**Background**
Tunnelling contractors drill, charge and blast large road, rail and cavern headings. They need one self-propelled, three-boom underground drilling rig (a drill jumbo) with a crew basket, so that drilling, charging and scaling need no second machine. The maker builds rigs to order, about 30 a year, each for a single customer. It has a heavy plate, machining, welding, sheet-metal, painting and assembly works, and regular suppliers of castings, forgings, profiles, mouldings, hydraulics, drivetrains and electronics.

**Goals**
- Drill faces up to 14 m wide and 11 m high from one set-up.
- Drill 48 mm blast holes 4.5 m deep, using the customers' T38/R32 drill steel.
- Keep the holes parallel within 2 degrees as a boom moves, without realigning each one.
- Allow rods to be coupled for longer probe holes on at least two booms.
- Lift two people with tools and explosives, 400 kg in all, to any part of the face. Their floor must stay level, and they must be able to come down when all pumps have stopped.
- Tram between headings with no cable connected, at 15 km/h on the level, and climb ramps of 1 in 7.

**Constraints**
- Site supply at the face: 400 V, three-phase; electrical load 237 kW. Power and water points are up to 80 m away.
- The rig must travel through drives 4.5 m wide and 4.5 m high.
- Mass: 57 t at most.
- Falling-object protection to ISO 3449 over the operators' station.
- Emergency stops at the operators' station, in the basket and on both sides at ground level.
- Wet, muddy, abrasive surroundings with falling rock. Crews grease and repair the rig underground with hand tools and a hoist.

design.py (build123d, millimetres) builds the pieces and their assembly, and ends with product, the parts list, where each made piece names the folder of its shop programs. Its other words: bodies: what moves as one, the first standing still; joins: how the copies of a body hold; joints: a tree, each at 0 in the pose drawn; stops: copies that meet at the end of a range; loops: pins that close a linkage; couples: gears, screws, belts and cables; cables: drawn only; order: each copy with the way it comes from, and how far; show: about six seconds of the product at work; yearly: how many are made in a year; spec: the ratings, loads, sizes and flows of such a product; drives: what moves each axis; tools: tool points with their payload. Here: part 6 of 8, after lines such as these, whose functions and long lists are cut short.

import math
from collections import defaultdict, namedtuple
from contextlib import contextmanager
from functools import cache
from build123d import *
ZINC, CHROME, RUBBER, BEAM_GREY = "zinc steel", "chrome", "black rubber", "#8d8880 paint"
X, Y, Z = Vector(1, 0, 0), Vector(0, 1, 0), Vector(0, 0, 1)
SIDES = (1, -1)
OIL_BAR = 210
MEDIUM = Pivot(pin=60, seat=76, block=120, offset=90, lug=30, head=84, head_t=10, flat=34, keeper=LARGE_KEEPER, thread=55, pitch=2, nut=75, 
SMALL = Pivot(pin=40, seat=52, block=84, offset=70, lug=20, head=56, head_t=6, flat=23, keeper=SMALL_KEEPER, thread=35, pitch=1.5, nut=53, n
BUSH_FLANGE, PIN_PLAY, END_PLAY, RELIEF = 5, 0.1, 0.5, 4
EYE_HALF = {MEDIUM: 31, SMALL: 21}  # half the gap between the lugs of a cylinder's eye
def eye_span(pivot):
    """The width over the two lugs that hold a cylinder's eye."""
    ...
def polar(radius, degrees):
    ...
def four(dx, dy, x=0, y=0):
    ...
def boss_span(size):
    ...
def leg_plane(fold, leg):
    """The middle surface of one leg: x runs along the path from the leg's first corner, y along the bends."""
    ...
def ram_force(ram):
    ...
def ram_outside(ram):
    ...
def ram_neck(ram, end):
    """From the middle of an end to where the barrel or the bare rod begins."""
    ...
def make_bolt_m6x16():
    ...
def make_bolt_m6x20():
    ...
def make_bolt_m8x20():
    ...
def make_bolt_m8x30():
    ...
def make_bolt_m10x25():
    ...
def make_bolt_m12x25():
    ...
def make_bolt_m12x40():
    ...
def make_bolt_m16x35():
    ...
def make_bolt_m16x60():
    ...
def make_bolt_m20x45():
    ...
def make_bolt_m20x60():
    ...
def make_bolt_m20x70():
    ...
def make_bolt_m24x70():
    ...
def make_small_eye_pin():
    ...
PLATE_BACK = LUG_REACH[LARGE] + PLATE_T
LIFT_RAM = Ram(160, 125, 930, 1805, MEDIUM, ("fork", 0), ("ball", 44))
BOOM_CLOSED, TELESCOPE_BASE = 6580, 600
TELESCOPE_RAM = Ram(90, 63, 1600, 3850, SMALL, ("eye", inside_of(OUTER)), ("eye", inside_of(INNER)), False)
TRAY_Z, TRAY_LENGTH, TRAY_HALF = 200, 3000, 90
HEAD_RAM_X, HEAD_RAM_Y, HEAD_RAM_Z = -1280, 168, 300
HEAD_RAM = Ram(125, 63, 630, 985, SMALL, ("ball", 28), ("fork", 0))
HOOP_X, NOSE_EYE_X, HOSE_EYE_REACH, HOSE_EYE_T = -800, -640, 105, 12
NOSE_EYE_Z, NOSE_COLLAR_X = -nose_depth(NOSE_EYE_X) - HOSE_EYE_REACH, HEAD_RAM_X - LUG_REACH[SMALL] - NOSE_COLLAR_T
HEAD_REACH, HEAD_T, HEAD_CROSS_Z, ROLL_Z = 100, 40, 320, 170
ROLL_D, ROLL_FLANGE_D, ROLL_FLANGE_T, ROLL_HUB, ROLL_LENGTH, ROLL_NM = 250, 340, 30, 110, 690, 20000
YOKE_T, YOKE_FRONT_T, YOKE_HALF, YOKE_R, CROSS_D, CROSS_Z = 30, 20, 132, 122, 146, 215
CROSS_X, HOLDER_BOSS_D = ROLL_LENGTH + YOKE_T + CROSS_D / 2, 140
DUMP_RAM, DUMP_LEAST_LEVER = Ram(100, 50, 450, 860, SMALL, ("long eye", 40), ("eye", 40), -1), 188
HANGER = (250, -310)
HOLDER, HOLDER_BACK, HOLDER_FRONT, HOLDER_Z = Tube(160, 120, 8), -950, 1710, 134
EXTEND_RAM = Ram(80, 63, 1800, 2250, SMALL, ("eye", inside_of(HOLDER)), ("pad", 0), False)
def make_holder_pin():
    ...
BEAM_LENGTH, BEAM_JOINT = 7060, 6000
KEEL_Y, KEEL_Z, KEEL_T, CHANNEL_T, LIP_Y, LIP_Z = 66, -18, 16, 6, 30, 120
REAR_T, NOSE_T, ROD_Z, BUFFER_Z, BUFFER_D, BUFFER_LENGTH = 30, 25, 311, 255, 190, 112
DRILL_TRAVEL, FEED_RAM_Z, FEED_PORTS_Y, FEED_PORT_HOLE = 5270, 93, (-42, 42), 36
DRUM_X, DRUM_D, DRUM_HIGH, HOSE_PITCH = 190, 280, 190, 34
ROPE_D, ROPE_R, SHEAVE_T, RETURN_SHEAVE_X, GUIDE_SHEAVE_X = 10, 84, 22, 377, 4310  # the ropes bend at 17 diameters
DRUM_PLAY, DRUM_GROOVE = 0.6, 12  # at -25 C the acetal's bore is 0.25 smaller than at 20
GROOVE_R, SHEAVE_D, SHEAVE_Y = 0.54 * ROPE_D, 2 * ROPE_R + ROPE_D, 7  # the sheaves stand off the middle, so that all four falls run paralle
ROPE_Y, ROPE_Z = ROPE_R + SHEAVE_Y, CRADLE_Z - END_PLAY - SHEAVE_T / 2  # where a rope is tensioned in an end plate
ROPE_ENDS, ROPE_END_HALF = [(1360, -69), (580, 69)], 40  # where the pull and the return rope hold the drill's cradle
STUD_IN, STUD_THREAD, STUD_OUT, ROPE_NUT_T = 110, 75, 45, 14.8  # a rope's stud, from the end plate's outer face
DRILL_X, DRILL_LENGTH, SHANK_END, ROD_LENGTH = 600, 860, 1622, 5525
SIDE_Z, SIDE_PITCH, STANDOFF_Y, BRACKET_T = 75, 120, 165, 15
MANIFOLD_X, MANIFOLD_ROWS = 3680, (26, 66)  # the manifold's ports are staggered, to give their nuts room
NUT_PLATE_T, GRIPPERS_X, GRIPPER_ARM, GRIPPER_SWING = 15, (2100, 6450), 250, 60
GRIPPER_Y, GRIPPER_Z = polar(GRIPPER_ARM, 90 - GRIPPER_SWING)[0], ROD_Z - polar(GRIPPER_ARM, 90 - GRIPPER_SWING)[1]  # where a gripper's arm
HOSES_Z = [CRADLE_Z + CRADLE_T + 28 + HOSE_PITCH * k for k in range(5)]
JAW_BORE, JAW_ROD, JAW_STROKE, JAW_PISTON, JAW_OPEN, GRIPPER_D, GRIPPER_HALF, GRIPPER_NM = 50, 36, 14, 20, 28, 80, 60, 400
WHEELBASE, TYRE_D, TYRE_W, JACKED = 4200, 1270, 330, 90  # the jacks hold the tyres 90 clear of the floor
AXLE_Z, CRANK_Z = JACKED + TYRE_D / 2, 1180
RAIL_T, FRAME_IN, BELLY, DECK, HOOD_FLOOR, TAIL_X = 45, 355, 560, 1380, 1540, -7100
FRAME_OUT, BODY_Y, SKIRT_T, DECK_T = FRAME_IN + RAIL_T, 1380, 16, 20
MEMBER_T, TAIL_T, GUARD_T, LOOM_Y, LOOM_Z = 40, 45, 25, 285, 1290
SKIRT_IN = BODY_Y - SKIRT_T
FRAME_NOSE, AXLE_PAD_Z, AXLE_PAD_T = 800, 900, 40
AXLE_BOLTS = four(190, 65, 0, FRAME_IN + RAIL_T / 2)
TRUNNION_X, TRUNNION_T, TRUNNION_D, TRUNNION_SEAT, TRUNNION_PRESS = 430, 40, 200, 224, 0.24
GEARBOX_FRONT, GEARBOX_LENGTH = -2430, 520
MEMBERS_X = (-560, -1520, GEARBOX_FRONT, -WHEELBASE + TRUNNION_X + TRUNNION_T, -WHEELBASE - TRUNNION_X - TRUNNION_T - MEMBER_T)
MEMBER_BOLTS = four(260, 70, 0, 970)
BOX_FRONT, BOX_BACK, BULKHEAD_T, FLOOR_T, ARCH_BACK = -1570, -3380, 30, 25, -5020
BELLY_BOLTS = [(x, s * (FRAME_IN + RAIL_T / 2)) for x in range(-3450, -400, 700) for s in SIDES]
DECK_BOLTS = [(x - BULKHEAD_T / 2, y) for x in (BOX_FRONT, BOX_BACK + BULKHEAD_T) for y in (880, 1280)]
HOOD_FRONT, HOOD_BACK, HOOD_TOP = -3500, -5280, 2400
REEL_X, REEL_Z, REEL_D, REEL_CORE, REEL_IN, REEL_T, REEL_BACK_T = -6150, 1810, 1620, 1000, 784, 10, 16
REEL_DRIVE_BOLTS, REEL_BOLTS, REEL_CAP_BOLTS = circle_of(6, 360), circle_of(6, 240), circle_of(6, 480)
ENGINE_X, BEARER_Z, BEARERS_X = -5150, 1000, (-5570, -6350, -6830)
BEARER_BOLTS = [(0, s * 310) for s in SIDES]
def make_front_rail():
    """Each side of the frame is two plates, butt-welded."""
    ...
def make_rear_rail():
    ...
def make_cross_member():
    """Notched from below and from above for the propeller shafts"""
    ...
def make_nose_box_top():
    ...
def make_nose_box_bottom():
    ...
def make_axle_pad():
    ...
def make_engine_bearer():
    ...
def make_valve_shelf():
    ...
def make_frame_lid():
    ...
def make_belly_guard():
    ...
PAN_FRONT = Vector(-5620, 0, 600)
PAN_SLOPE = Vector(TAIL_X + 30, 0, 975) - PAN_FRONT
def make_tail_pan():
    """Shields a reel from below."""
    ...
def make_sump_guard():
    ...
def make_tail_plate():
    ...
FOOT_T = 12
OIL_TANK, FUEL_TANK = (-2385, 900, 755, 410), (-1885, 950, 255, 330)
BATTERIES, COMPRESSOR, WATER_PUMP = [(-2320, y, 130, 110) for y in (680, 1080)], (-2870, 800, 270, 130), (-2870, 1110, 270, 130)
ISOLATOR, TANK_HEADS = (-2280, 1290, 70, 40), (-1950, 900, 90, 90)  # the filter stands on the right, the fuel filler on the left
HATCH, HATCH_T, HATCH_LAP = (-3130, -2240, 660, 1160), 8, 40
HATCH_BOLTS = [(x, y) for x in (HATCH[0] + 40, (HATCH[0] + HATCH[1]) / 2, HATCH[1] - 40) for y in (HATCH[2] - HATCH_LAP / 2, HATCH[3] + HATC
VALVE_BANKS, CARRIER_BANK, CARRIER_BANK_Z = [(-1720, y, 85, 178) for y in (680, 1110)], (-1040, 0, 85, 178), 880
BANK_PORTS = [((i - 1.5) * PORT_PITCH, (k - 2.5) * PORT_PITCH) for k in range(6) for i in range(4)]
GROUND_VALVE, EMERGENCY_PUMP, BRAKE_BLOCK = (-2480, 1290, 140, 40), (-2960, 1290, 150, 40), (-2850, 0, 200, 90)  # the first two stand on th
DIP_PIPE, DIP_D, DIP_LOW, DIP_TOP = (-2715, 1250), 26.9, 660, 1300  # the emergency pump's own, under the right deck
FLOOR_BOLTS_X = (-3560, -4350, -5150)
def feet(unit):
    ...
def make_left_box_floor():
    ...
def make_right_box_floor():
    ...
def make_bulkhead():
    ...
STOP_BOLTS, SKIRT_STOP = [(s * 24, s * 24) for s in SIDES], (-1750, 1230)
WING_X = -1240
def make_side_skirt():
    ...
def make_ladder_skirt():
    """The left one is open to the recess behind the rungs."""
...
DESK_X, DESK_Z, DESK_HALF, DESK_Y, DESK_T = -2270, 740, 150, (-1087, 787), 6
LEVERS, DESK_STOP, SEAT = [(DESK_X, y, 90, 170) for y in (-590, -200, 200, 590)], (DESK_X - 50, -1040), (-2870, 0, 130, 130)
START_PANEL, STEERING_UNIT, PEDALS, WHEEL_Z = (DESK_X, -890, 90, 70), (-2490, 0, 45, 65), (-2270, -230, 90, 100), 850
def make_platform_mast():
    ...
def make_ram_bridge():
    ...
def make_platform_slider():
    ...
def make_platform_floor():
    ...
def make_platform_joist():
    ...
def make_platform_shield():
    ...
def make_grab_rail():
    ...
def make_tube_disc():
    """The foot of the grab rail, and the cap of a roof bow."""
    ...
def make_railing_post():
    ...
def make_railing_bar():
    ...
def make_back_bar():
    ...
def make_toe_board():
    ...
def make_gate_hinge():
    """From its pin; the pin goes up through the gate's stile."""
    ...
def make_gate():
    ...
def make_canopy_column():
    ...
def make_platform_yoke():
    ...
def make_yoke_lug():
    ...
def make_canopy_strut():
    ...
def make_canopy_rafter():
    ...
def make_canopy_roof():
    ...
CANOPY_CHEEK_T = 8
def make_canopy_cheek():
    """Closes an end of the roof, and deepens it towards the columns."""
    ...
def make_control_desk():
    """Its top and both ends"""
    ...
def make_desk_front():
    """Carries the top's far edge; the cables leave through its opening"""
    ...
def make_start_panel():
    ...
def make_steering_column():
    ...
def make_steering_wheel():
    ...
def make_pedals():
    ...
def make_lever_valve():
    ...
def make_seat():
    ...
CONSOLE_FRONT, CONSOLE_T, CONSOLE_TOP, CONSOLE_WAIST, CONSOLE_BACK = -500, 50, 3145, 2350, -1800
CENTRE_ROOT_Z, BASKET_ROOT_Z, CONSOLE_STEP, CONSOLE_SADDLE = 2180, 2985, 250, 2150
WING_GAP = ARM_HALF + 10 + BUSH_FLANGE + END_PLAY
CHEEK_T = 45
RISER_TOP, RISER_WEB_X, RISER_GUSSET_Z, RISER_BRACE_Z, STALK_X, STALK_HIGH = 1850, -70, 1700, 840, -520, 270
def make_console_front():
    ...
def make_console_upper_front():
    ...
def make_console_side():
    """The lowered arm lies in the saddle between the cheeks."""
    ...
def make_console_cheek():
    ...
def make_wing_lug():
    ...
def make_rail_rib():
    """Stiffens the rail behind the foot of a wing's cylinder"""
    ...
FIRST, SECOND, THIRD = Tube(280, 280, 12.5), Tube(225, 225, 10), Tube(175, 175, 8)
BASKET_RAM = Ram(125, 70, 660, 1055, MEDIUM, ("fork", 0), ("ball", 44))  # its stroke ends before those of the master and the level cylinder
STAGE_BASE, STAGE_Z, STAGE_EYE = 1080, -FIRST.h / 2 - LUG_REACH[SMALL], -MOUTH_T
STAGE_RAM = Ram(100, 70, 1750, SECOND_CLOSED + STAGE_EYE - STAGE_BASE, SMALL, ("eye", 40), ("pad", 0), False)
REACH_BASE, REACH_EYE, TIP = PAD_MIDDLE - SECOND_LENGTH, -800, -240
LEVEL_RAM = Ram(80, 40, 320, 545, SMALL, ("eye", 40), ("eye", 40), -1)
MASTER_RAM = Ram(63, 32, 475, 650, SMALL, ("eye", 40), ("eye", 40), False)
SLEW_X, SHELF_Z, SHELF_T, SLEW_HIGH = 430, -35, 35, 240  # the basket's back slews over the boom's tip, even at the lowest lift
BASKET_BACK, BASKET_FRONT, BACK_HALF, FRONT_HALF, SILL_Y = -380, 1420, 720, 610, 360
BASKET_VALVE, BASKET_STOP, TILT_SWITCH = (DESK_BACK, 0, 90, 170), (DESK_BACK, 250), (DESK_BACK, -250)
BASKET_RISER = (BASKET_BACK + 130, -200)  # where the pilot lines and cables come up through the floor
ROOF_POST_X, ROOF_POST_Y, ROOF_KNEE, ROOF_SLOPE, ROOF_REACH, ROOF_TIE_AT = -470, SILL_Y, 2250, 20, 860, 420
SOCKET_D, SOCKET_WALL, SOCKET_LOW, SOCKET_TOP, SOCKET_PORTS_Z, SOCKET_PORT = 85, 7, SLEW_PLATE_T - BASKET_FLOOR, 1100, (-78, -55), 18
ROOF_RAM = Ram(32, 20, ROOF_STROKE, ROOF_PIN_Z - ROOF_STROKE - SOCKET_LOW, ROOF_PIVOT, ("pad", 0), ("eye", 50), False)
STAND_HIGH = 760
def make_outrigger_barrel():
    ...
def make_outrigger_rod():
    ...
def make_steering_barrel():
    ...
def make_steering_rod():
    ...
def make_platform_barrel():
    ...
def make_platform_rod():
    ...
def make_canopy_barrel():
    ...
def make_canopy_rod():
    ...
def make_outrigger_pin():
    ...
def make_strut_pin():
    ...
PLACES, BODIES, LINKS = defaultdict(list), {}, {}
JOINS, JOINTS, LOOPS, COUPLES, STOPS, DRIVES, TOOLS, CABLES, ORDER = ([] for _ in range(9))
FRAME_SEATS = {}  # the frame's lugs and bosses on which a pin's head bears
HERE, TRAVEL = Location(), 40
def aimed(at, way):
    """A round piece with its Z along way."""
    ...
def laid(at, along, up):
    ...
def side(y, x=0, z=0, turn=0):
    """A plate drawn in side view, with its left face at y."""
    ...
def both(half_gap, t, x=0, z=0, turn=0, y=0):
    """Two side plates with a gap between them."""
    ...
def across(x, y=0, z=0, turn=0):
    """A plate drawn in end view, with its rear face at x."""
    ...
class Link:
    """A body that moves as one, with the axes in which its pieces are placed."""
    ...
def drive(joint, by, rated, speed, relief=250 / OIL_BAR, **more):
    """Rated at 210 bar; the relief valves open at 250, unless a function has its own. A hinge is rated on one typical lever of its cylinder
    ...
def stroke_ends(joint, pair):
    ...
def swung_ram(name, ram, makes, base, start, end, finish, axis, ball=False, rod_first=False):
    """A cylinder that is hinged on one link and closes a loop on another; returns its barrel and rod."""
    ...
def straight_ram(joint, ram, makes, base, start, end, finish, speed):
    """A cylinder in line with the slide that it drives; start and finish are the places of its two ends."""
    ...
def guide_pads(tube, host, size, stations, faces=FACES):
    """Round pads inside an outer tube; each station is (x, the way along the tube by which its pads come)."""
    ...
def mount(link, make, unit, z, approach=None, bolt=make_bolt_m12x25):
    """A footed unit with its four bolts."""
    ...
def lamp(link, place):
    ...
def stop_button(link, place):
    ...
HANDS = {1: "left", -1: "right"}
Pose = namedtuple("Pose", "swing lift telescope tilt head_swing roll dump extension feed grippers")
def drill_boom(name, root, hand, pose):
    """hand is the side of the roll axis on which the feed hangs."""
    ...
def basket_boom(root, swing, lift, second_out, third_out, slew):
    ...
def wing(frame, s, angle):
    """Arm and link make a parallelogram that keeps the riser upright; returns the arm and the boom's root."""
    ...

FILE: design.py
def weld_frame(frame):
    rails = [frame.put(make_front_rail, side(FRAME_OUT))]
    rears = [frame.put(make_rear_rail, side(FRAME_OUT), -X, rails)]
    fore = frame.put(make_cross_member, [across(x) for x in MEMBERS_X if x > BOX_BACK], -Y, rails)
    fore += [frame.put(make, side(0), -Y, [*rails, fore[0]]) for make in (make_nose_box_top, make_nose_box_bottom)]
    fore.append(frame.put(make_valve_shelf, Pos(CARRIER_BANK[0], 0, CARRIER_BANK_Z - FLOOR_T), -Y, rails))
    aft = frame.put(make_cross_member, [across(x) for x in MEMBERS_X if x < BOX_BACK], -Y, rears)
    aft += frame.put(make_engine_bearer, [Pos(x, 0, BEARER_Z - MEMBER_T) for x in BEARERS_X], -Y, rears)
    aft.append(frame.put(make_sump_guard, laid(PAN_FRONT, PAN_SLOPE, Y.cross(PAN_SLOPE)), -Y, rears))
    rails.append(frame.put(make_front_rail, side(-FRAME_IN), -Y, fore))
    rears.append(frame.put(make_rear_rail, side(-FRAME_IN), -Y, [*aft, rails[1]]))
    tail = frame.put(make_tail_plate, across(TAIL_X - TAIL_T), -X, rears)
    frame.put(make_frame_lid, Pos(0, 0, DECK), Z, rails)
    frame.put(make_ram_bridge, Pos(PLATFORM_RAM_X, 0, DECK), Z, rails)
    sides = [frame.put(make_console_side, place, Z, rail) for place, rail in zip(both(FRAME_IN, RAIL_T), rails)]
    FRAME_SEATS["console"] = frame.put(make_console_cheek, [across(WING_X + WING_GAP), across(WING_X - WING_GAP - CHEEK_T)], Z, sides)[1]
    frame.put(make_console_front, across(CONSOLE_FRONT - CONSOLE_T), X, sides + rails)
    frame.put(make_console_upper_front, across(CONSOLE_FRONT - CONSOLE_T - CONSOLE_STEP), X, sides)
    housings, keystone = [], None
    for s, rail, rear in zip(SIDES, rails, rears):
        out, hand = Y * s, Rot(0, 0, 90 - 90 * s)
        frame.put(make_axle_pad, Pos(0, s * (FRAME_IN + RAIL_T / 2), AXLE_PAD_Z), -Z, rail)
        FRAME_SEATS[f"{HANDS[s]} wing"] = frame.shifted(Pos(WING_X, 0, 0) * Rot(0, 0, 90 * s)).put(make_wing_lug, both(EYE_HALF[MEDIUM], MEDIUM.lug, *WING_RAM_BASE), X, rail)[s > 0]
        frame.put(make_rail_rib, Pos(WING_X, 0, 0) * hand * across(-MEMBER_T / 2), -Z, rail)
        frame.put(make_platform_mast, laid((MAST_X, s * MAST_Y, MAST_FOOT), Z, -X), out, rail)
        walls = frame.put(make_bulkhead, [Pos(x, 0, 0) * hand * across(-BULKHEAD_T / 2) for x in (BOX_FRONT - BULKHEAD_T / 2, BOX_BACK + BULKHEAD_T / 2)], out, rail)
        floor = frame.put(make_left_box_floor if s > 0 else make_right_box_floor, flat(s, BELLY, FLOOR_T), out, [rail, *walls])
        skirt = frame.put(make_ladder_skirt if s > 0 else make_side_skirt, both(SKIRT_IN, SKIRT_T)[s < 0], out, walls)
        frame.put(make_mudguard, side(s * (BODY_Y + FRAME_OUT) / 2, 0, AXLE_Z), out, rail)
        arch = frame.put(make_arch_bulkhead, Pos(ARCH_BACK - BULKHEAD_T / 2, 0, 0) * hand * across(-BULKHEAD_T / 2), out, rear)
        frame.put(make_rear_jack_plate, Pos(REAR_JACK[0], s * REAR_JACK[1], REAR_SEAT - JACK_PLATE_T), out, [rear, arch])
        pan = frame.put(make_tail_pan, laid(PAN_FRONT + out * ((FRAME_OUT + SKIRT_IN) / 2), PAN_SLOPE, Y.cross(PAN_SLOPE)), out, rear)
        frame.put(make_tail_skirt, both(SKIRT_IN, SKIRT_T)[s < 0], out, [arch, tail, pan])
        seat = outrigger_seat(frame, s)
        with seat.group(f"{HANDS[s]} outrigger housing", Y * -s):
            housings.append(seat.put(make_outrigger_housing, Pos(HOUSING_END, 0, 0) * Rot(0, 0, 180), to=[rail, keystone] if keystone else rail))
            FRAME_SEATS[f"{HANDS[s]} outrigger"] = seat.pin_bosses(HOUSING, housings[-1], (OUTRIGGER_BASE, 0, 0))[s > 0]
            seat.put(make_outrigger_rib, across(OUTRIGGER_PADS[0] - HOUSING_COLLAR_T / 2), -Z, housings[-1])
            for x in COLLARS_Y:
                seat.put(make_outrigger_collar, across(x - HOUSING_COLLAR_T / 2), X, housings[-1], travel=HOUSING_END - x + HOUSING_COLLAR_T)
        keystone = keystone or frame.put(make_outrigger_keystone, side(KEYSTONE_T / 2, OUTRIGGER_X, OUTRIGGER_Z), X, housings)
        if s > 0:
            frame.put(make_ladder_recess, Pos(LADDER_X, 0, 0), Z, [floor, skirt])
            stringers = ladder(frame, make_lower_stringer, DECK, LOWER_LADDER_Y, skirt)
            grab = frame.shifted(Pos(LADDER_X + LADDER_WIDTH / 2 + STRINGER_T + HANDRAIL.d / 2, BODY_Y + HANDRAIL.d / 2, 0))
            hoop = grab.put(make_ladder_rail, HERE, Y, [stringers[1], skirt])
            grab.put(make_rail_cap, [aimed(HANDRAIL.path[k], -Z) for k in (0, -1)], Y, hoop)
    panel = frame.put(make_nose_panel, HERE, X, housings)
    frame.put(make_lamp_bezel, across(NOSE_FACE, 0, LAMP_Z), X, panel)
    frame.put(make_nose_cover, side(0), Z, rails)
    frame.put(make_nose_brow, BROW_PLACE, X + Z, panel)
    return housings


def flat(s, z, t):
    """A level plate of the left side, or the same turned over for the right."""
    return Pos(0, 0, z + t / 2) * Rot(90 - 90 * s, 0, 0) * Pos(0, 0, -t / 2)


def ladder(link, make, top, y, host):
    start = LADDER_X - LADDER_WIDTH / 2
    stringers = link.put(make, [across(start - STRINGER_T), across(start + LADDER_WIDTH)], Y, host)
    link.put(make_rung, [Pos(start, y, top + z) for z in RUNGS], Y, stringers)
    return stringers


def outrigger_seat(frame, s):
    return frame.shifted(Pos(OUTRIGGER_X, 0, OUTRIGGER_Z) * Rot(0, 0, 90 * s) * Rot(0, OUTRIGGER_SLOPE, 0))


def jack(name, link, seat_z):
    """A jack that stands on the floor under the link's origin."""
    down, flange = JACK_STROKE - JACK_SPARE + seat_z - JACK_LOW, seat_z - JACK_DROP
    leg = link.slide(name, (0, 0, down + BALL_Z), -Z, down, (0, JACK_STROKE))
    sole = leg.joint(f"{name} foot", "ball", leg.frame, leg.at(), Z, None, 0, slack=True)
    pair = [link.hold(make_jack_barrel, Pos(0, 0, flange)), leg.hold(make_jack_rod)]
    link.step(pair, -Z, JACK_LENGTH)
    link.bolts(make_bolt_m16x60, [(x, y, flange) for x, y in JACK_BOLTS], -Z)
    with sole.group(f"{name} foot", -Z, 2 * BALL_R):
        sole.put(make_foot_boss, HERE, Z, sole.put(make_jack_foot, Pos(0, 0, -BALL_Z)))
    sole.put(make_foot_ring, Pos(0, 0, BELL_TOP - BALL_Z), Z, travel=10)
    sole.reached(-X * 110)
    sole.bolts(make_bolt_m10x25, [(x, y, BELL_TOP - BALL_Z + RING_T) for x, y in RING_BOLTS], Z)
    stroke_ends(name, pair)
    drive(name, pair, OIL_BAR / 10 * math.pi / 4 * 125 ** 2, 50)


def outrigger(frame, s, housing):
    name, seat = f"{HANDS[s]} outrigger", outrigger_seat(frame, s)
    beam = seat.slide(name, (-OUTRIGGER_RAM.stroke, 0, 0), X, OUTRIGGER_RAM.stroke, (0, OUTRIGGER_RAM.stroke))
    post = Link(name, frame.frame * Pos(OUTRIGGER_X, 0, 0) * Rot(0, 0, 90 * s) * Pos(JACK_FACE, 0, 0))
    seat.step(straight_ram(name, OUTRIGGER_RAM, (make_outrigger_barrel, make_outrigger_rod), seat, Pos(OUTRIGGER_BASE, 0, 0), beam, Pos(BEAM_STOP, 0, 0), 100), X, HOUSING_END)
    seat.pin(make_outrigger_pin, SMALL, boss_span(HOUSING), FRAME_SEATS[name], (OUTRIGGER_BASE, 0, 0), Y * -s)
    seat.reached(Y * s * 230 - X * OUTRIGGER_BASE)
    guide_pads(seat, housing, HOUSING, [(x, HOUSING_END - x + GUIDE_PAD_D) for x in OUTRIGGER_GUIDES], (Y, -Y))
    for x, out in [(x, Z * k) for x in OUTRIGGER_PADS for k in SIDES]:
        face = X * x + out * (HOUSING.h / 2)
        seat.put(make_outrigger_pad, laid(face - out * HOUSING.wall, X, -out), X, travel=HOUSING_END - x + OUTRIGGER_PAD)
        seat.bolts(make_bolt_m8x30, [face + X * dx for dx in OUTRIGGER_SCREWS], out)
    with beam.group(name, X, HOUSING_END):
        tube = beam.put(make_outrigger_beam, Pos(BEAM_START, 0, 0))
        for x, turn in zip(reversed(OUTRIGGER_PADS), (180, 0)):
            beam.put(make_outrigger_diaphragm, across(x - DIAPHRAGM_T / 2, turn=turn), -X, tube, travel=x - BEAM_START + DIAPHRAGM_T)
        beam.put(make_outrigger_stop, across(BEAM_STOP), X, tube)
        shell = post.put(make_jack_sleeve, HERE, X, tube)
        post.put(make_jack_face, across(JACK_DEEP), X, shell)
        post.put(make_jack_plate, Pos(JACK_Y, 0, JACK_LOW - JACK_PLATE_T), -Z, shell)
        post.put(make_jack_lid, Pos(JACK_Y, 0, JACK_HIGH), Z, shell)
    beam.bolts(make_bolt_m20x45, [(BEAM_STOP + 20, 0, 0)], X)
    jack(f"{HANDS[s]} front jack", post.shifted(Pos(JACK_Y, 0, 0)), JACK_LOW)


def wheels(hub, twin):
    """One or two wheels on a hub whose X points outwards from its face."""
    for place in [Pos(DISC_T - DISC_OFFSET, 0, 0), Pos(DISC_T + DISC_OFFSET, 0, 0) * Rot(0, 0, 180)][:1 + twin]:
        hub.step([hub.hold(make_rim, place), hub.hold(make_tyre, place)], X)
    hub.bolts(make_bolt_m20x60, [(DISC_T * (1 + twin), y, z) for y, z in WHEEL_BOLTS], X)


def running_gear(frame):
    shafts = frame.hinge("propeller shafts", (0, 0, AXLE_Z), X)
    crank = frame.hinge("converter", (0, 0, CRANK_Z), X)
    idler = frame.hinge("gearbox idler", (0, 0, IDLER_Z), X)
    box = [link.hold(make, Pos(GEARBOX_FRONT, 0, 0)) for link, make in ((frame, make_gearbox), (crank, make_gearbox_input), (idler, make_gearbox_idler), (shafts, make_gearbox_output))]
    frame.step(box, -Z)
    frame.bolts(make_bolt_m20x70, [(GEARBOX_FRONT + MEMBER_T, y, z) for y, z in MEMBER_BOLTS], X)
    crank.put(make_upper_shaft, Pos(SHAFTS["upper"][0], 0, 0), -X, travel=400)
    engine = [frame.hold(make_engine, Pos(ENGINE_X, 0, CRANK_Z)), crank.hold(make_converter_shaft, Pos(ENGINE_X, 0, 0))]
    frame.step(engine, Z)
    frame.put(make_radiator, Pos(BEARERS_X[2], 0, BEARER_Z))
    frame.bolts(make_bolt_m20x60, [(x, y, BEARER_Z + 30) for x in BEARERS_X for _, y in BEARER_BOLTS], Z)
    frame.reached(X * 120)
    # front axle
    hubs = {s: frame.hinge(f"front {HANDS[s]} wheel", (0, s * HUB_Y[0], AXLE_Z), Y).shifted(Rot(0, 0, 90 * s)) for s in SIDES}
    unit = [frame.hold(make_front_axle, Pos(0, 0, AXLE_Z)), shafts.hold(make_front_pinion, Pos(-PINION_X, 0, 0)), *[hubs[s].hold(make_front_hub) for s in SIDES]]
    frame.step(unit, -Z)
    frame.bolts(make_bolt_m24x70, [(x, s * y, AXLE_PAD_Z - 35) for x, y in AXLE_BOLTS for s in SIDES], -Z)
    COUPLES.append({"follows": shafts.name, "drive": hubs[1].name, "ratio": AXLE_RATIO, "between": unit[1:3], "unit": True})
    COUPLES.append({"follows": hubs[-1].name, "drive": shafts.name, "ratio": 1 / AXLE_RATIO, "between": [unit[3], unit[1]], "unit": True})
    COUPLES.append({"follows": idler.name, "drive": shafts.name, "ratio": -OUTPUT_GEAR_R / IDLER_R, "between": box[2:], "unit": True})
    COUPLES.append({"follows": crank.name, "drive": idler.name, "ratio": -GEARBOX_RATIO * IDLER_R / OUTPUT_GEAR_R, "between": box[1:3], "unit": True})
    # rear axle: it rocks on its trunnions and steers
    axle = frame.hinge("rear axle rock", (-WHEELBASE, 0, AXLE_Z), X, 0, (-8, 8), "rear axle", holds_by="load")
    knuckles = {s: axle.hinge(f"{HANDS[s]} steering", (0, s * KINGPIN_Y, 0), Z, 0, (-STEER[1], STEER[0]) if s > 0 else None, f"{HANDS[s]} knuckle") for s in SIDES}
    rear = {s: knuckles[s].hinge(f"rear {HANDS[s]} wheel", (0, s * (HUB_Y[1] - KINGPIN_Y), 0), Y).shifted(Rot(0, 0, 90 * s)) for s in SIDES}
    halves = axle.hinge("rear half shafts", (0, 0, 0), Y)
    ends = {s: (TIE_X, -s * TIE_Y, STEER_Z) for s in SIDES}
    tie = knuckles[1].hinge("tie rod", ends[1], Z)
    LOOPS.append({"between": [tie.name, knuckles[-1].name], "at": list(knuckles[-1].at(ends[-1])), "axis": [0, 0, 1]})
    with frame.group("rear axle", -Z):
        inside = [shafts.hold(make_rear_pinion, Pos(PINION_X - WHEELBASE, 0, 0) * Rot(0, 0, 180)), halves.hold(make_rear_half_shafts, Rot(0, 0, 90)), *[rear[s].hold(make_rear_hub) for s in SIDES]]
        axle.step([axle.hold(make_rear_axle), *inside, knuckles[1].hold(make_left_knuckle), knuckles[-1].hold(make_right_knuckle)], Z)
        for s in SIDES:
            end = frame.shifted(Pos(-WHEELBASE, 0, 0) * Rot(0, 0, 90 - 90 * s))
            with end.group(f"{'front' if s > 0 else 'rear'} trunnion", X):
                host = end.put(make_trunnion_plate, across(TRUNNION_X))
                end.put(make_trunnion_bush, aimed((TRUNNION_X, 0, AXLE_Z), -X), -X, host, "press")
        tie.put(make_tie_rod, Pos(0, TIE_Y - KINGPIN_Y, -20) * Rot(0, 0, 90), X, travel=100)
        base, eye = (*STEER_BASE, STEER_Z), (-STEER_ARM, 0, STEER_Z)
        pair = swung_ram("steering cylinder", STEER_RAM, (make_steering_barrel, make_steering_rod), axle, base, knuckles[1], eye, Z)
        axle.step(pair, -X, 100)
        for link, spot in ((axle, base), (knuckles[1], eye), (knuckles[1], ends[1]), (knuckles[-1], ends[-1])):
            link.pin(make_small_eye_pin, SMALL, eye_span(SMALL), None, spot, -Z)
    for s in SIDES:
        frame.bolts(make_bolt_m20x70, [(-WHEELBASE + s * (TRUNNION_X + TRUNNION_T + MEMBER_T), y, z) for y, z in MEMBER_BOLTS], X * s)
    COUPLES.append({"follows": halves.name, "drive": shafts.name, "ratio": 1 / AXLE_RATIO, "between": [inside[1], inside[0]], "unit": True})
    COUPLES.extend({"follows": rear[s].name, "drive": halves.name, "ratio": 1, "between": [copy, inside[1]], "unit": True} for s, copy in zip(SIDES, inside[2:]))
    drive("left steering", pair, ram_force(STEER_RAM) * 0.75 * 0.2, 15)
    for which, make in (("front", make_front_shaft), ("rear", make_rear_shaft)):
        shafts.put(make, Pos(SHAFTS[which][0], 0, 0), -Z)
    for which, link in (("front", shafts), ("rear", shafts), ("upper", crank)):
        for x, s in zip(SHAFTS[which], SIDES):
            for hand in SIDES:
                link.bolts(make_bolt_m12x25, [(x + s * FLANGE_T, y, z) for y, z in FLANGE_BOLTS if y * hand > 0], X * s)
                link.reached(Y * hand * 70)
    frame.put(make_belly_guard, Pos(0, 0, BELLY - GUARD_T), -Z)
    frame.bolts(make_bolt_m16x60, [(x, y, BELLY - GUARD_T) for x, y in BELLY_BOLTS], -Z)
    for hub_link in (*hubs.values(), *rear.values()):
        wheels(hub_link, hub_link in hubs.values())
    # the torque is that of first gear, the speed that of third
    DRIVES.append({"joint": hubs[1].name, "by": engine, "rated": 76000, "peak": 160000, "speed": 425, "brake": True})


def tank(frame, name, unit, makes, high, pipes_y=()):
    """makes are its base, its two walls and its lid."""
    seat = frame.shifted(Pos(*unit[:2], BELLY + FLOOR_T))
    with seat.group(name, Z):
        base = seat.put(makes[0])
        walls = [seat.put(makes[1], Pos(0, 0, FOOT_T), Z, base)]
        walls.append(seat.put(makes[2], Pos(0, 0, FOOT_T) * Rot(0, 0, 180), Z, [base, *walls]))
        for y in pipes_y:
            frame.put(make_suction_pipe, Pos(SUCTION_X, y, SUCTION_Z), X, walls[1], travel=100)
        if pipes_y:
            walls += seat.put(make_oil_tank_baffle, [across(x, 0, FOOT_T) for x in BAFFLES_X], Z, [base, *walls], travel=high)
        lid = seat.put(makes[3], Pos(0, 0, FOOT_T + high), Z, walls)
        if pipes_y:
            frame.put(make_dip_pipe, laid((DIP_PIPE[0], -DIP_PIPE[1], DIP_LOW), Z, X), Z, lid, travel=DIP_TOP - DIP_LOW)
    seat.bolts(make_bolt_m12x25, [(x, y, FOOT_T) for x, y in four(*unit[2:])], Z)
    return seat.shifted(Pos(0, 0, 2 * FOOT_T + high))


def services(frame):
    floor = BELLY + FLOOR_T
    lid = tank(frame, "oil tank", (OIL_TANK[0], -OIL_TANK[1], *OIL_TANK[2:]), (make_oil_tank_base, make_oil_tank_wall, make_oil_tank_back_wall, make_oil_tank_lid), OIL_HIGH, SUCTION_Y)
    mount(lid, make_return_filter, FILTER, 0)
    lid = tank(frame, "fuel tank", FUEL_TANK, (make_fuel_tank_base, make_fuel_tank_wall, make_fuel_tank_wall, make_fuel_tank_lid), FUEL_HIGH)
    mount(lid, make_fuel_filler, FILLER, 0)
    for make, unit in ((make_battery, BATTERIES[0]), (make_battery, BATTERIES[1]), (make_battery_isolator, ISOLATOR), (make_compressor, COMPRESSOR), (make_water_pump, WATER_PUMP)):
        mount(frame, make, unit, floor)
    for s in SIDES:
        frame.put(make_ladder_deck if s > 0 else make_side_deck, flat(s, DECK - DECK_T, DECK_T), travel=320)
        frame.bolts(make_bolt_m12x40, [(x, s * y, DECK) for x, y in DECK_BOLTS], Z)
        frame.put(make_deck_hatch, flat(s, DECK, HATCH_T))
        frame.bolts(make_bolt_m12x25, [(x, s * y, DECK + HATCH_T) for x, y in HATCH_BOLTS], Z)
        for x, y, dx, dy in VALVE_BANKS:
            mount(frame, make_valve_bank, (x, s * y, dx, dy), DECK)
        stop_button(frame, Pos(SKIRT_STOP[0], s * BODY_Y, SKIRT_STOP[1]) * Rot(-90 * s, 0, 0) * Rot(0, 0, 45 + 45 * s))
    for make, (x, y, dx, dy) in ((make_ground_valve, GROUND_VALVE), (make_emergency_pump, EMERGENCY_PUMP)):
        mount(frame, make, (x, -y, dx, dy), DECK)
    mount(frame, make_brake_block, BRAKE_BLOCK, DECK + GUARD_T)
    mount(frame, make_valve_bank, CARRIER_BANK, CARRIER_BANK_Z, -X * 200)
    for y in LAMPS_Y:
        lamp(frame, across(NOSE_FACE, y, LAMP_Z))


def power_pack(frame):
    with frame.group("hood frame", Z):
        floor = frame.put(make_hood_floor, Pos(0, 0, HOOD_FLOOR))
        for x, y in POSTS:
            frame.put(make_hood_post, laid((x, y, HOOD_DECK), Z, X * math.copysign(1, -y)), Z, floor)
        for k, (x, y) in enumerate(POSTS[:2]):
            frame.put(make_hood_rail, Pos(HOOD_BACK + WALL_T, y, HOOD_TOP - POST.h / 2), Z, [f"Hood post-{k + 1}", f"Hood post-{k + 3}"])
        frame.put(make_hood_front, across(HOOD_FRONT - WALL_T), X, [floor, "Hood post-1", "Hood post-2"])
        frame.put(make_hood_back, across(HOOD_BACK), -X, [floor, "Hood post-3", "Hood post-4"])
    frame.bolts(make_bolt_m16x60, [(x, s * (FRAME_IN + RAIL_T / 2), HOOD_DECK) for x in FLOOR_BOLTS_X for s in SIDES], Z)
    for unit in MOTORS:
        seat = frame.shifted(Pos(*unit[:2], HOOD_DECK))
        with seat.group(f"pump set {MOTORS.index(unit) + 1}", Z):
            seat.put(make_pump_motor)
            seat.put(make_pump, Pos(-640, 0, MOTOR_AXIS), -X)
            seat.bolts(make_bolt_m16x35, [(-654, y, MOTOR_AXIS + z) for y, z in PUMP_BOLTS], -X)
        for s in SIDES:
            seat.bolts(make_bolt_m20x60, [(x, y, MOTOR_FOOT_T) for x, y in four(*unit[2:]) if y * s > 0], Z)
            seat.reached(Y * s * 70)
    mount(frame, make_cabinet, CABINET, HOOD_DECK)
    inside = frame.shifted(Pos(*CABINET[:2], HOOD_DECK))
    for make, (x, z, half) in ((make_main_breaker, BREAKER), *[(make_motor_starter, spot) for spot in STARTERS], (make_charger, CHARGER), (make_safety_relay, SAFETY_RELAY)):
        inside.put(make, side(WALL_Y, x, z), -Y)
        inside.bolts(make_bolt_m6x16, [(x, WALL_Y - 6, z + s * half) for s in SIDES], -Y)
    inside.put(make_interlock_board, side(WALL_Y - SPACER, *BOARD), -Y)
    inside.bolts(make_board_screw, [(BOARD[0] + x, WALL_Y - SPACER - 1.6, BOARD[1] + z) for x, z in BOARD_SCREWS], -Y)
    inside.put(make_cabinet_door, side(-180), -Y)
    inside.bolts(make_bolt_m8x20, [(x, -183, z) for x, z in DOOR_BOLTS], -Y)
    inside.put(make_breaker_handle, side(-183, *BREAKER[:2]), -Y, travel=200)
    inside.bolts(make_bolt_m6x16, [(x, -191, z) for x, z in HANDLE_BOLTS], -Y)
    for s, make, place in zip(SIDES, (make_hood_side, make_cabinet_side), both(BODY_Y - PANEL_T, PANEL_T)):
        frame.put(make, place, Y * s)
        frame.bolts(make_bolt_m8x20, [(x, s * BODY_Y, z) for x, y in POSTS[::2] for z in PANEL_BOLTS_Z], Y * s)
    frame.put(make_hood_roof, across(0))
    frame.bolts(make_bolt_m8x20, [(x, y, HOOD_TOP + HOOD_ROOF.t) for x in ROOF_BOLTS_X for _, y in POSTS[:2]], Z)
    with frame.group("engine cowl", -X):
        grille = frame.put(make_tail_grille, across(TAIL_X - TAIL_T - 6))
        frame.put(make_engine_cowl, across(0), X, grille)
    frame.bolts(make_bolt_m12x25, [(TAIL_X - TAIL_T - 6, y, z) for y, z in GRILLE_BOLTS], -X)

def reel(frame, s, name):
    seat = frame.shifted(Pos(REEL_X, s * FRAME_OUT, REEL_Z) * Rot(0, 0, 90 * s))
    drum = seat.hinge(name, (0, 0, 0), X)
    unit = [seat.hold(make_reel_drive), drum.hold(make_reel_hub)]
    seat.step(unit, X)
    seat.bolts(make_bolt_m20x60, [(30, y, z) for y, z in REEL_DRIVE_BOLTS], X)
    drive(name, unit, 2500, 90)
    face = drum.shifted(across(REEL_FACE))
    top = REEL_BACK_T + REEL_WIDTH + REEL_T
    with face.group(name, Z):
        inner = face.put(make_reel_inner_flange)
        core = face.put(make_reel_core, Pos(0, 0, REEL_BACK_T), Z, inner)
        outer = face.put(make_reel_outer_flange, Pos(0, 0, top - REEL_T), Z, core)
        face.put(make_reel_hoop, Pos(0, 0, top), Z, outer)
        face.put(make_reel_rib, [Rot(0, 0, k * 360 / REEL_SPOKES) * side(REEL_T / 2, 0, top) for k in range(REEL_SPOKES)], Z, outer)
    face.bolts(make_bolt_m16x35, [(x, y, REEL_BACK_T) for x, y in REEL_BOLTS], Z)
    face.put(make_reel_cleat, Pos(*CLEAT, top - REEL_T), -Z, travel=10)
    face.reached(Vector(-CLEAT[0], -CLEAT[1]))
    face.bolts(make_bolt_m10x25, [(x, y, top) for x, y in CLEAT_BOLTS], Z)
    with face.group(f"{name} cap", Z):
        cap = face.put(make_reel_cap, Pos(0, 0, top))
        face.put(make_reel_guard, [Pos(0, y, top + 6) for y in (-110, 110)], Z, cap)
    face.bolts(make_bolt_m8x20, [(x, y, top + 6) for x, y in REEL_CAP_BOLTS], Z)
    wound = face.hold(make_trailing_cable if s > 0 else make_water_hose, Pos(0, 0, REEL_BACK_T))
    ORDER.append({"put": [wound], "in_place": "wound"})
    return face


def operator_station(frame):
    floor = frame.slide("platform", (0, 0, PLATFORM_Z - PLATFORM_LIFT), Z, PLATFORM_LIFT, (0, PLATFORM_LIFT))
    canopy = floor.slide("canopy", (0, 0, -CANOPY_LIFT), Z, CANOPY_LIFT, (0, CANOPY_LIFT))
    upright = lambda x, y, z: laid((x, y, z), Z, -X)
    with floor.group("platform", Z):
        deck = floor.put(make_platform_floor, Pos(0, 0, -PLATFORM_T))
        joists = floor.put(make_platform_joist, [Pos(PLATFORM_BACK, s * y, -PLATFORM_T - JOIST.h / 2) for y in (MAST_Y, JOIST_Y) for s in SIDES], -Z, deck)
        ladder(floor, make_upper_stringer, 0, UPPER_LADDER_Y, joists[2])
        columns, bosses = [], {}
        for s in SIDES:
            with floor.group(f"{HANDS[s]} column", Z):
                columns.append(floor.put(make_canopy_column, upright(COLUMN_X, s * COLUMN_Y, 0), Z, deck))
                bosses[s] = floor.pin_bosses(COLUMN, columns[-1], (COLUMN_X, s * COLUMN_Y, CANOPY_BASE))[s < 0]
        sliders = [floor.put(make_platform_slider, upright(MAST_X, s * MAST_Y, SLIDER_LOW), -X, [deck, joist]) for s, joist in zip(SIDES, joists)]
        yoke_tube = floor.put(make_platform_yoke, laid((COLUMN_X, COLUMN.w / 2 - COLUMN_Y, YOKE_Z), Y, Z), Z, columns)
        floor.put(make_back_bar, laid((COLUMN_X, COLUMN.w / 2 - COLUMN_Y, RAILING_Z[0]), Y, Z), X, columns)
        lugs = floor.put(make_yoke_lug, both(EYE_HALF[SMALL], SMALL.lug, PLATFORM_RAM_X, YOKE_Z, 180), -X, yoke_tube)
        desk_front = floor.put(make_desk_front, across(DESK_X + DESK_HALF - DESK_T), Z, deck)
        floor.put(make_control_desk, across(0), Z, [deck, desk_front])
        shield = floor.put(make_platform_shield, HERE, Z, deck)
        grab = floor.shifted(Pos(GATEWAY + 50, SHIELD_IN + SHIELD.t, 300))
        grab.put(make_grab_rail, Pos(0, CAP_T, 0), Y, grab.put(make_tube_disc, [aimed(GRAB_RAIL.path[k], Y) for k in (0, -1)], Y, shield))
        for s, column in zip(SIDES, columns):
            post = floor.put(make_railing_post, laid((COLUMN_X, s * RAILING_Y, 0), Z, -X if s > 0 else Y), Z, deck)
            floor.put(make_railing_bar, [laid((COLUMN_X, s * (COLUMN_Y + COLUMN.w / 2), z), Y * s, Z) for z in RAILING_Z], X, [post, column])
        floor.put(make_railing_bar, [Pos(COLUMN_X + RAILING.w / 2, -RAILING_Y, z) for z in RAILING_Z], Z, [post, shield])
        floor.put(make_toe_board, HERE, Z, [deck, shield])
        for s, slider in zip(SIDES, sliders):
            guide_pads(floor.shifted(upright(MAST_X, s * MAST_Y, SLIDER_LOW)), slider, SLIDER, zip(SLIDER_GUIDES, (-100, 100)))
    base, eye = (PLATFORM_RAM_X, 0, PLATFORM_RAM_Z), (PLATFORM_RAM_X, 0, YOKE_Z)
    rod = frame.slide("platform cylinder", (0, 0, PLATFORM_Z - PLATFORM_LIFT), Z, PLATFORM_LIFT, (0, PLATFORM_LIFT), "platform cylinder rod")
    LOOPS.append({"between": [rod.name, floor.name], "at": list(floor.at(eye)), "axis": list(floor.along(Y))})
    frame.step(straight_ram("platform", PLATFORM_RAM, (make_platform_barrel, make_platform_rod), frame, upright(*base), rod, upright(*eye), 100), -X, 100)
    frame.bolts(make_bolt_m20x45, [(PLATFORM_RAM_X, 0, DECK)], -Z)
    frame.reached(-X * 150)
    floor.pin(make_small_eye_pin, SMALL, eye_span(SMALL), lugs[0], eye)
    for make, unit in [(make_lever_valve, unit) for unit in LEVERS] + [(make_start_panel, START_PANEL)]:
        mount(floor, make, unit, DESK_Z, bolt=make_bolt_m6x20)
    stop_button(floor, Pos(*DESK_STOP, DESK_Z))
    mount(floor, make_pedals, PEDALS, 0, -X * 300)
    floor.reached(-X * 400)
    wheel = floor.hinge("steering wheel", (*STEERING_UNIT[:2], WHEEL_Z), Z, holds_by="hand")
    floor.step([floor.hold(make_steering_column, Pos(*STEERING_UNIT[:2], 0)), wheel.hold(make_steering_wheel)], Z)
    floor.bolts(make_bolt_m12x25, [(x, y, FOOT_T) for x, y in feet(STEERING_UNIT)], Z)
    floor.put(make_seat, Pos(*SEAT[:2], 0))
    floor.reached(X * 30)
    for s in SIDES:
        floor.bolts(make_bolt_m12x25, [(x, y, FOOT_T) for x, y in feet(SEAT) if y * s > 0], Z)
        floor.reached(Y * s * 200)
    gate = floor.hinge("gate", (*GATE_HINGE, 0), -Z, 0, (0, GATE_OPENS))
    JOINTS[-1]["holds_by"] = unit = [floor.hold(make_gate_hinge, Pos(*GATE_HINGE, 0)), gate.hold(make_gate)]
    floor.step(unit, Z)
    floor.bolts(make_bolt_m8x20, [(COLUMN_X + RAILING.w / 2 + 8, RAILING_Y, z) for z in GATE_BOLTS_Z], X)
    STOPS.extend({"joint": "gate", "at": end, "between": [unit[1], other]} for end, other in ((0, shield), (GATE_OPENS, columns[0])))
    for s, column in zip(SIDES, columns):
        pair = [floor.hold(make_canopy_barrel, upright(COLUMN_X, s * COLUMN_Y, CANOPY_BASE)), canopy.hold(make_canopy_rod, upright(COLUMN_X, s * COLUMN_Y, CANOPY_EYE))]
        floor.step(pair, Z, COLUMN_HIGH)
        floor.pin(make_holder_pin, SMALL, boss_span(COLUMN), bosses[s], (COLUMN_X, s * COLUMN_Y, CANOPY_BASE), Y * s, Z, spare=RELIEF)
        floor.reached(X * 120, steps=2)
        guide_pads(floor.shifted(upright(COLUMN_X, s * COLUMN_Y, 0)), column, COLUMN, [(x, COLUMN_HIGH - x + GUIDE_PAD_D) for x in COLUMN_GUIDES])
    with canopy.group("canopy", Z, COLUMN_HIGH):
        roof = canopy.put(make_canopy_roof, side(0))
        for s in SIDES:
            canopy.put(make_canopy_cheek, both(CANOPY_HALF, CANOPY_CHEEK_T)[s < 0], Y * s, roof)
            rafter = canopy.put(make_canopy_rafter, Pos(CANOPY_BACK + 40, s * COLUMN_Y, ROOF_Z + RAFTER.h / 2), -Z, roof)
            with canopy.group(f"{HANDS[s]} strut", -Z):
                strut = canopy.put(make_canopy_strut, upright(COLUMN_X, s * COLUMN_Y, STRUT_LOW), -Z, rafter)
                bosses[s] = canopy.pin_bosses(STRUT, strut, (COLUMN_X, s * COLUMN_Y, CANOPY_EYE))[s < 0]
    for s in SIDES:
        canopy.pin(make_strut_pin, SMALL, boss_span(STRUT), bosses[s], (COLUMN_X, s * COLUMN_Y, CANOPY_EYE), Y * s, Z)
        canopy.reached(-Z * 200, steps=2)
    stroke_ends("canopy", pair)
    drive("canopy", pair, 2 * ram_force(CANOPY_RAM), 100)
    for y in CANOPY_LAMPS_Y:
        lamp(canopy.shifted(side(0) * Location(leg_plane(CANOPY, 2))), Pos(CANOPY_LAMP_DOWN, y, -CANOPY.t / 2) * Rot(180, 0, 90))
    return floor, canopy


WING_ANGLES = {1: 50, -1: 52}
POSES = {"centre": Pose(3.5, 7.5, 1280, -8.5, -2.5, 0, 1, 1510, 0, ()),
         "right": Pose(0, 0.5, 1220, -9.5, -3.5, 6.5, 10, 215, 0, (0, 0)),
         "left": Pose(21, -3, 1575, 1, -17, -2, 1, 315, 0, (0, GRIPPER_SWING))}
BASKET_POSE = (0, 46.1, 1670, 1640, 8.5)
carrier = Link("carrier", Rot(0, 0, -90))
outrigger_housings = weld_frame(carrier)
running_gear(carrier)
for hand, housing in zip(SIDES, outrigger_housings):
    outrigger(carrier, hand, housing)
    jack(f"{HANDS[hand]} rear jack", carrier.shifted(Pos(REAR_JACK[0], hand * REAR_JACK[1], 0)), REAR_SEAT)
wings = {hand: wing(carrier, hand, WING_ANGLES[hand]) for hand in SIDES}
services(carrier)
platform, canopy = operator_station(carrier)
power_pack(carrier)
reels = {hand: reel(carrier, hand, name) for hand, name in zip(SIDES, ("cable reel", "water reel"))}
ROOT_X = CONSOLE_FRONT + PLATE_BACK
basket_root = carrier.shifted(Pos(ROOT_X - CONSOLE_STEP, 0, BASKET_ROOT_Z))
basket_links = basket_boom(basket_root, *BASKET_POSE)
roots = {"centre": carrier.shifted(Pos(ROOT_X, 0, CENTRE_ROOT_Z)), "right": wings[-1][1], "left": wings[1][1]}
FEED_HANDS = {"centre": -1, "right": -1, "left": 1}
booms = {name: drill_boom(name, root, FEED_HANDS[name], POSES[name]) for name, root in roots.items()}


# ================================================================ hoses and cables
# The order of a hose's places in a bundle, in pitches from its middle
SLOTS = [(0, 0), *[polar(r, 60 * k + turn) for r, turn in ((1, 0), (1.73, 30), (2, 0), (2.3, 15)) for k in range(6)]]
BUNDLE_PITCH, MAIN_HOSE, PILOT_BUNDLE, WIRE, POWER_WIRE = 27, 32, 25, 9, 12
# The outsides of the hoses, by their bores. Each is chosen for its function's flow, at 9 m/s or less
# The five that roll round a feed's drum are compact hose to ISO 18752, DN16 for 280 bar, whose least bend radius is 100; the drum's grooves have 128
DN6, DN8, DN10, DN12, DN16, SUCTION_DN19 = 14, 16, 18, 22, 26, 32


def via(link, *points):
    """Corners of a route, fixed to a link."""
    return [(link.name, link.at(point)) for point in points]


def beside(route, u, v):
    """A route that runs parallel to another, at a distance."""
    ways = [(b - a).normalized() for (_, a), (_, b) in zip(route, route[1:])]
    offset, moved = Plane((0, 0, 0), z_dir=ways[0]).from_local_coords(Vector(u, v)), []
    for (body, corner), before, after in zip(route, ways[:1] + ways, ways + ways[-1:]):
        mitre = before + after
        offset -= before * (offset.dot(mitre) / before.dot(mitre))
        moved.append((body, corner + offset))
        offset -= after * offset.dot(after)
    return moved


def lay(d, route, radius=1000, finish=RUBBER):
    """A hose or cable that rounds each corner of its route as widely as the legs allow."""
    ways = [b - a for (_, a), (_, b) in zip(route, route[1:])]
    lengths, ways = [way.length for way in ways], [way.normalized() for way in ways]
    halves = [0, *(math.tan(math.radians(a.get_angle(b)) / 2) + 1 / radius for a, b in zip(ways, ways[1:])), 0]
    fits = [length / (a + b + 1e-9) for length, a, b in zip(lengths, halves, halves[1:])]
    setbacks = [0, *(half * min(radius, a, b) for half, a, b in zip(halves[1:], fits, fits[1:])), 0]
    through = []
    for k, way in enumerate(ways):
        (first, start), (second, end) = route[k:k + 2]
        a, b = start + way * setbacks[k], end - way * setbacks[k + 1]
        last = k == len(ways) - 1
        stations = [(first, a), (second, b)] if (b - a).length > d else [(second, b) if last else (first, a)]
        through += [[body, [round(v, 2) for v in point], list(way)] for body, point in stations]
    CABLES.append({"d": d, "finish": finish, "through": through})


def twin(d, route, turn=0):
    return [beside(route, *polar(s * (d + 2) / 2, turn)) for s in SIDES]


def bank(x, y, z):
    """The ports of a valve bank, one after the other, each with a straight length of hose."""
    return (via(carrier, (x + dx, y + dy, z + 200), (x + dx, y + dy, z + 250), (x + dx, y + dy, z + 350)) for dx, dy in BANK_PORTS)


def bundle(starts, trunk, *branches, pitch=BUNDLE_PITCH):
    """Each branch is (d, the trunk's corners that it follows, the tails of its hoses); one that doesn't come from starts adds the corner where it joins, and its heads."""
    slots = iter(SLOTS)
    for d, corners, tails, *own in branches:
        first, heads = (own[0], iter(own[1])) if own else (0, starts)
        for tail in tails:
            u, v = next(slots)
            lay(d, next(heads) + beside(trunk, u * pitch, v * pitch)[first:corners] + tail)


def port(name, ram, x=80):
    """A straight length of hose onto the valve block of a cylinder."""
    x, top = ram_neck(ram, ram.base) + x, (ram_outside(ram) / 2 + 32) * ram.valve
    return via(LINKS[f"{name} barrel"], (x, 0, top + 130 * ram.valve), (x, 0, top))


def root_branches(d, name, boom, ram, corners):
    return [(d, corners, twin(d, via(boom, (200, s * 300, 270)) + port(f"{name} {HANDS[s]} lift cylinder", ram, 65))) for s in SIDES]


def gripper_hoses(beam, hand):
    """Two lines go back along the beam, and under it behind the holder's reach, to the rear gripper; two more go on between the guide ways to the front one. Returns the first two."""
    (rear, front), tails, under = GRIPPERS_X, [], KEEL_Z - DN6 / 2 - 2
    for k in (-DN6 / 2 - 1, DN6 / 2 + 1):
        near, far, port_y, port_z = -hand * (202 + k), hand * (330 + k), hand * GRIPPER_Y, GRIPPER_Z - GRIPPER_D / 2
        tails.append(via(beam, (MANIFOLD_X + 300, -hand * 365, 120 + k), (MANIFOLD_X - 100, -hand * (365 + k), SIDE_Z), (MANIFOLD_X - 500, near, SIDE_Z), (rear - 350 + k, near, SIDE_Z), (rear - 350 + k, near, under),
                         (rear - 350 + k, far, under), (rear - 350 + k, far, GRIPPER_Z), (rear + k, far, GRIPPER_Z), (rear + k, port_y + hand * GRIPPER_D / 2, GRIPPER_Z)))
        run = [(x, y, SIDE_Z + k) for x, y in ((rear + k, port_y), (rear + 250, port_y), (rear + 500, hand * 95), (front - 500, hand * 95), (front - 250, port_y), (front - k, port_y))]
        lay(DN6, via(beam, (rear + k, port_y, port_z), *run, (front - k, port_y, port_z)), 200)
    return tails


def boom_hoses(name, starts, approach):
    boom, inner, head, wrist, holder, beam, drum, drill = booms[name]
    hand, out, eye_z = FEED_HANDS[name], POSES[name].extension, NOSE_EYE_Z
    eye_x, tray_z = CROSS_X + CROSS_D / 2 + YOKE_FRONT_T + HANGER[0], TRAY_Z + 70
    tray = approach + via(boom, (1000, 330, 200), (2000, 430, -40), (2900, 430, -170)) + via(inner, (-3900, 170, tray_z + 150), (-3500, 0, tray_z), (-2350, 0, tray_z))
    nose = tray + via(inner, (-2150, 230, tray_z + 130), (-1750, 300, -170), (-1250, 250, -400), (-1000, 0, eye_z), (-300, 0, eye_z))
    sag = nose + via(head, (330, 0, -800))
    eye = sag + via(wrist, (eye_x - 300, 0, HANGER[1]), (eye_x + 200, 0, HANGER[1]))
    loop = eye + via(wrist, (eye_x + 260 + 0.33 * out, 0, -130 - 0.35 * out), (eye_x + 100 + 0.43 * out, hand * 40, 450 - 0.1 * out))
    ports = [(-hand * (STANDOFF_Y + BRACKET_T + MANIFOLD_ROWS[k % 2]), z) for k, z in enumerate(HOSES_Z)]
    drill_tails = [via(beam, (MANIFOLD_X + 420, y, z), (MANIFOLD_X + 75, y, z)) for y, z in ports]
    feed_tails = [via(beam, (MANIFOLD_X + 300, -hand * 330, 140 - k), (MANIFOLD_X - 100, -hand * 330, SIDE_Z), (MANIFOLD_X - 500, -hand * (150 + k), SIDE_Z), (20, -hand * (150 + k), SIDE_Z),
                      (-130 - 2 * k, -hand * (190 + k), SIDE_Z), (-130 - 2 * k, hand * y, FEED_RAM_Z), (0, hand * y, FEED_RAM_Z)) for k, y in zip((0, 24), FEED_PORTS_Y)]
    extension = twin(DN12, via(wrist, (eye_x + 500, hand * 150, -520)) + via(holder, (950, 0, -1150), (1500, hand * 100, -700), (1350, hand * 180, 60), (-900, hand * 180, 90), (-1150, hand * 180, HOLDER_Z), (-1150, hand * ram_outside(EXTEND_RAM) / 2, HOLDER_Z)))
    branches = [(DN16, len(loop), drill_tails), (DN12, len(loop), feed_tails), (DN12, len(eye), extension)]
    if POSES[name].grippers:
        branches.append((DN6, len(loop), gripper_hoses(beam, hand)))
    branches.append((DN6, len(eye), twin(DN6, via(wrist, (eye_x + 280, hand * 200, -330)) + port(f"{name} dump cylinder", DUMP_RAM))))
    face = HEAD_REACH + HEAD_T + (ROLL_FLANGE_T + ROLL_HUB) / 2
    branches.append((DN6, len(nose), twin(DN6, via(head, (100, 0, -560), (face, 0, -500), (face, 0, ROLL_Z - ROLL_D / 2)))))
    # a head cylinder's rod side goes to the bank, and its piston side to the rod side of the other hand's lift cylinder
    for s in SIDES:
        barrel, d = LINKS[f"{name} {HANDS[s]} head cylinder barrel"], ram_outside(HEAD_RAM)
        tails = [via(inner, (-1700, s * 14, HEAD_RAM_Z + z), (HEAD_RAM_X - 30, s * 14, HEAD_RAM_Z + z)) + via(barrel, (x, -s * 135, d / 2 + 16), (x, -s * 0.3 * d, d / 2 + 16)) for x, z in ((160, -12), (120, 12))]
        link = port(f"{name} {HANDS[-s]} lift cylinder", LIFT_RAM, 110)[::-1] + via(boom, (420, -s * 280, 240))
        branches += [(DN10, len(tray), tails[:1]), (DN10, len(tray), tails[1:], len(approach), [link])]
    branches += root_branches(DN16, name, boom, LIFT_RAM, len(approach))
    branches.append((DN16, len(approach), twin(DN16, via(boom, (115, 0, 420), (115, 0, 64), (TELESCOPE_BASE - 100, 0, 72), (TELESCOPE_BASE + 20, 0, 72), (TELESCOPE_BASE + 120, 0, ram_outside(TELESCOPE_RAM) / 2 + 14)), 90)))
    bundle(starts, loop, *branches)
    # round the drum to the rock drill
    r = DRUM_D / 2 - DRUM_GROOVE + DN16 / 2
    for k, (y, z) in enumerate(ports):
        near, far = -hand * r, hand * r
        lay(DN16, via(beam, (MANIFOLD_X - 75, y, z), (MANIFOLD_X - 500, y, z)) + via(drum, (DRUM_X + 400, near - hand * 20, z), (DRUM_X - r, near, z), (DRUM_X - r, far, z))
            + via(drill, (DRUM_X + 150, far, z), (DRILL_X - 110, hand * 25, 255 + 27 * k), (DRILL_X, hand * 25, 255 + 27 * k)), r)
    # the pull and the return rope, each from the beam round a sheave to the drill's cradle
    r, z = ROPE_R + END_PLAY, ROPE_Z
    for anchor, turn, (x, _), s in zip((STUD_IN - REAR_T, BEAM_LENGTH + NOSE_T - STUD_IN), (GUIDE_SHEAVE_X + r, RETURN_SHEAVE_X - r), ROPE_ENDS, SIDES):
        out, back = s * (SHEAVE_Y + r), s * (SHEAVE_Y - r)
        lay(ROPE_D, via(beam, (anchor, out, z)) + via(drum, (turn, out, z), (turn, back, z)) + via(drill, (x + s * ROPE_END_HALF, back, z)), r, "steel")


def wing_approach(s):
    """From the outer valve bank, behind the arm and in a free loop to the riser, and up its back to the top of the boom plate."""
    arm, riser, root = wings[s][0], LINKS[f"{HANDS[s]} wing riser"], wings[s][1]
    return (via(carrier, (-1720, s * 1060, 2000), (-1720, s * 600, 2300)) + via(arm, (450, s * 420, 40))
            + via(riser, (400, s * 400, 100), (150, s * 370, 800), (130, s * 380, RISER_TOP + 270), (0, -s * 100, RISER_TOP + 290)) + via(root, (60, s * 100, 400)))


def console_approach(s):
    """From an inner valve bank through the console, clear of the wing, and out of the window in its side."""
    return via(carrier, (-1790, s * 660, 2150), (-1790, s * 95, 2100), (-1450, s * 95, 1950), (-790, s * 95, 1950), (-790, s * 580, 1950))


def basket_hoses(starts):
    """Returns the ways of the stop loop's and the tilt switch's cables to the basket."""
    first, second, third, deck = basket_links
    bracket, eye_y = LINKS["basket bracket"], -SECOND.w / 2 - HOSE_EYE_REACH
    approach = console_approach(-1) + via(carrier, (-720, -540, 2800)) + via(basket_root, (150, -470, 330))
    eye = approach + via(first, (1200, -330, 260), (2950, -280, 300), (3550, -280, -500), (4400, -240, -900), (5200, -230, -480)) + via(second, (-520, eye_y, 0), (-80, eye_y - 10, 0))
    # the loops under the boom and the basket have the slack for both stages' whole strokes
    loop = eye + via(second, (850, -240, -1000)) + via(third, (-750, -240, -130))
    under = via(bracket, (50, -240, -420), (600, -520, -220), (330, -720, -40))
    (riser_x, riser_y), (valve_x, valve_y, *_) = BASKET_RISER, GROUND_VALVE
    desk = under + via(deck, (riser_x, -200, -330), (riser_x, -200, 400), (BASKET_BACK + 15, 0, STAND_HIGH + 45), (BASKET_VALVE[0] - 65, 0, STAND_HIGH + 45))
    roof_hoses = lambda s: [under + via(deck, (ROOF_POST_X + 90 + 18 * k, -200 - 18 * s, -330), (ROOF_POST_X + 90 + 18 * k, -200 - 18 * s, z), (ROOF_POST_X, s * 240, z), (ROOF_POST_X, s * (ROOF_POST_Y - ram_outside(ROOF_RAM) / 2), z)) for k, z in enumerate(SOCKET_PORTS_Z)]
    # the basket's pilot lines go to the selector in the ground valve, and from there to the bank
    selector = via(carrier, (valve_x + 120, -valve_y - 20, DECK + 42), (-2150, -valve_y - 20, DECK + 42), (-1920, -900, 1780), (-1880, -760, 1850))
    lay(PILOT_BUNDLE, via(carrier, (valve_x + 120, 20 - valve_y, DECK + 42), (-2220, 20 - valve_y, DECK + 42), (-2120, -790, 1560), (-1940, -790, 1530), (PORT_X, -790, 1530)), 90)
    master = twin(DN6, via(LINKS["basket master cylinder barrel"], (380, -ram_outside(MASTER_RAM) / 2, 0), (380, -120, 0)) + via(first, (760, -175, -130), (820, -190, 230)))
    trim = twin(DN6, via(first, (640, -190, 260), (560, -175, -130)) + via(LINKS["basket master cylinder barrel"], (180, -120, 0), (180, -ram_outside(MASTER_RAM) / 2, 0)))
    reach = via(third, (-400, -680, -100), (-220, -400, 260), (TIP + 115, -60, 290), (TIP + 115, 0, 62), (REACH_EYE + 20, 0, 62), (REACH_EYE - 120, 0, 62))
    bundle(starts, loop,
           (PILOT_BUNDLE, len(loop), [desk], 0, [selector]),
           (DN16, len(loop), twin(DN16, reach, 135)),
           (DN6, len(loop), twin(DN6, via(third, (-600, -200, -400)) + port("basket level cylinder", LEVEL_RAM)), len(approach), master),
           (DN6, len(loop), twin(DN6, under + via(bracket, (SLEW_X, -280, SHELF_Z + 170), (SLEW_X, -90, SHELF_Z + 170)))),
           *[(DN6, len(loop), roof_hoses(s)) for s in SIDES],
           *root_branches(DN12, "basket", first, BASKET_RAM, len(approach)),
           (DN16, len(approach) + 1, twin(DN16, via(first, (2200, -290, 200), (2200, -230, STAGE_Z), (2200, -ram_outside(STAGE_RAM) / 2, STAGE_Z)))),
           (DN6, len(approach), trim))
    return [beside(loop, u, 47) + under + via(deck, (riser_x, y, -330), (riser_x, y, 400), (*end, 550), (*end, STAND_HIGH)) for u, y, end in ((0, -166, BASKET_STOP), (-10, -234, TILT_SWITCH))]
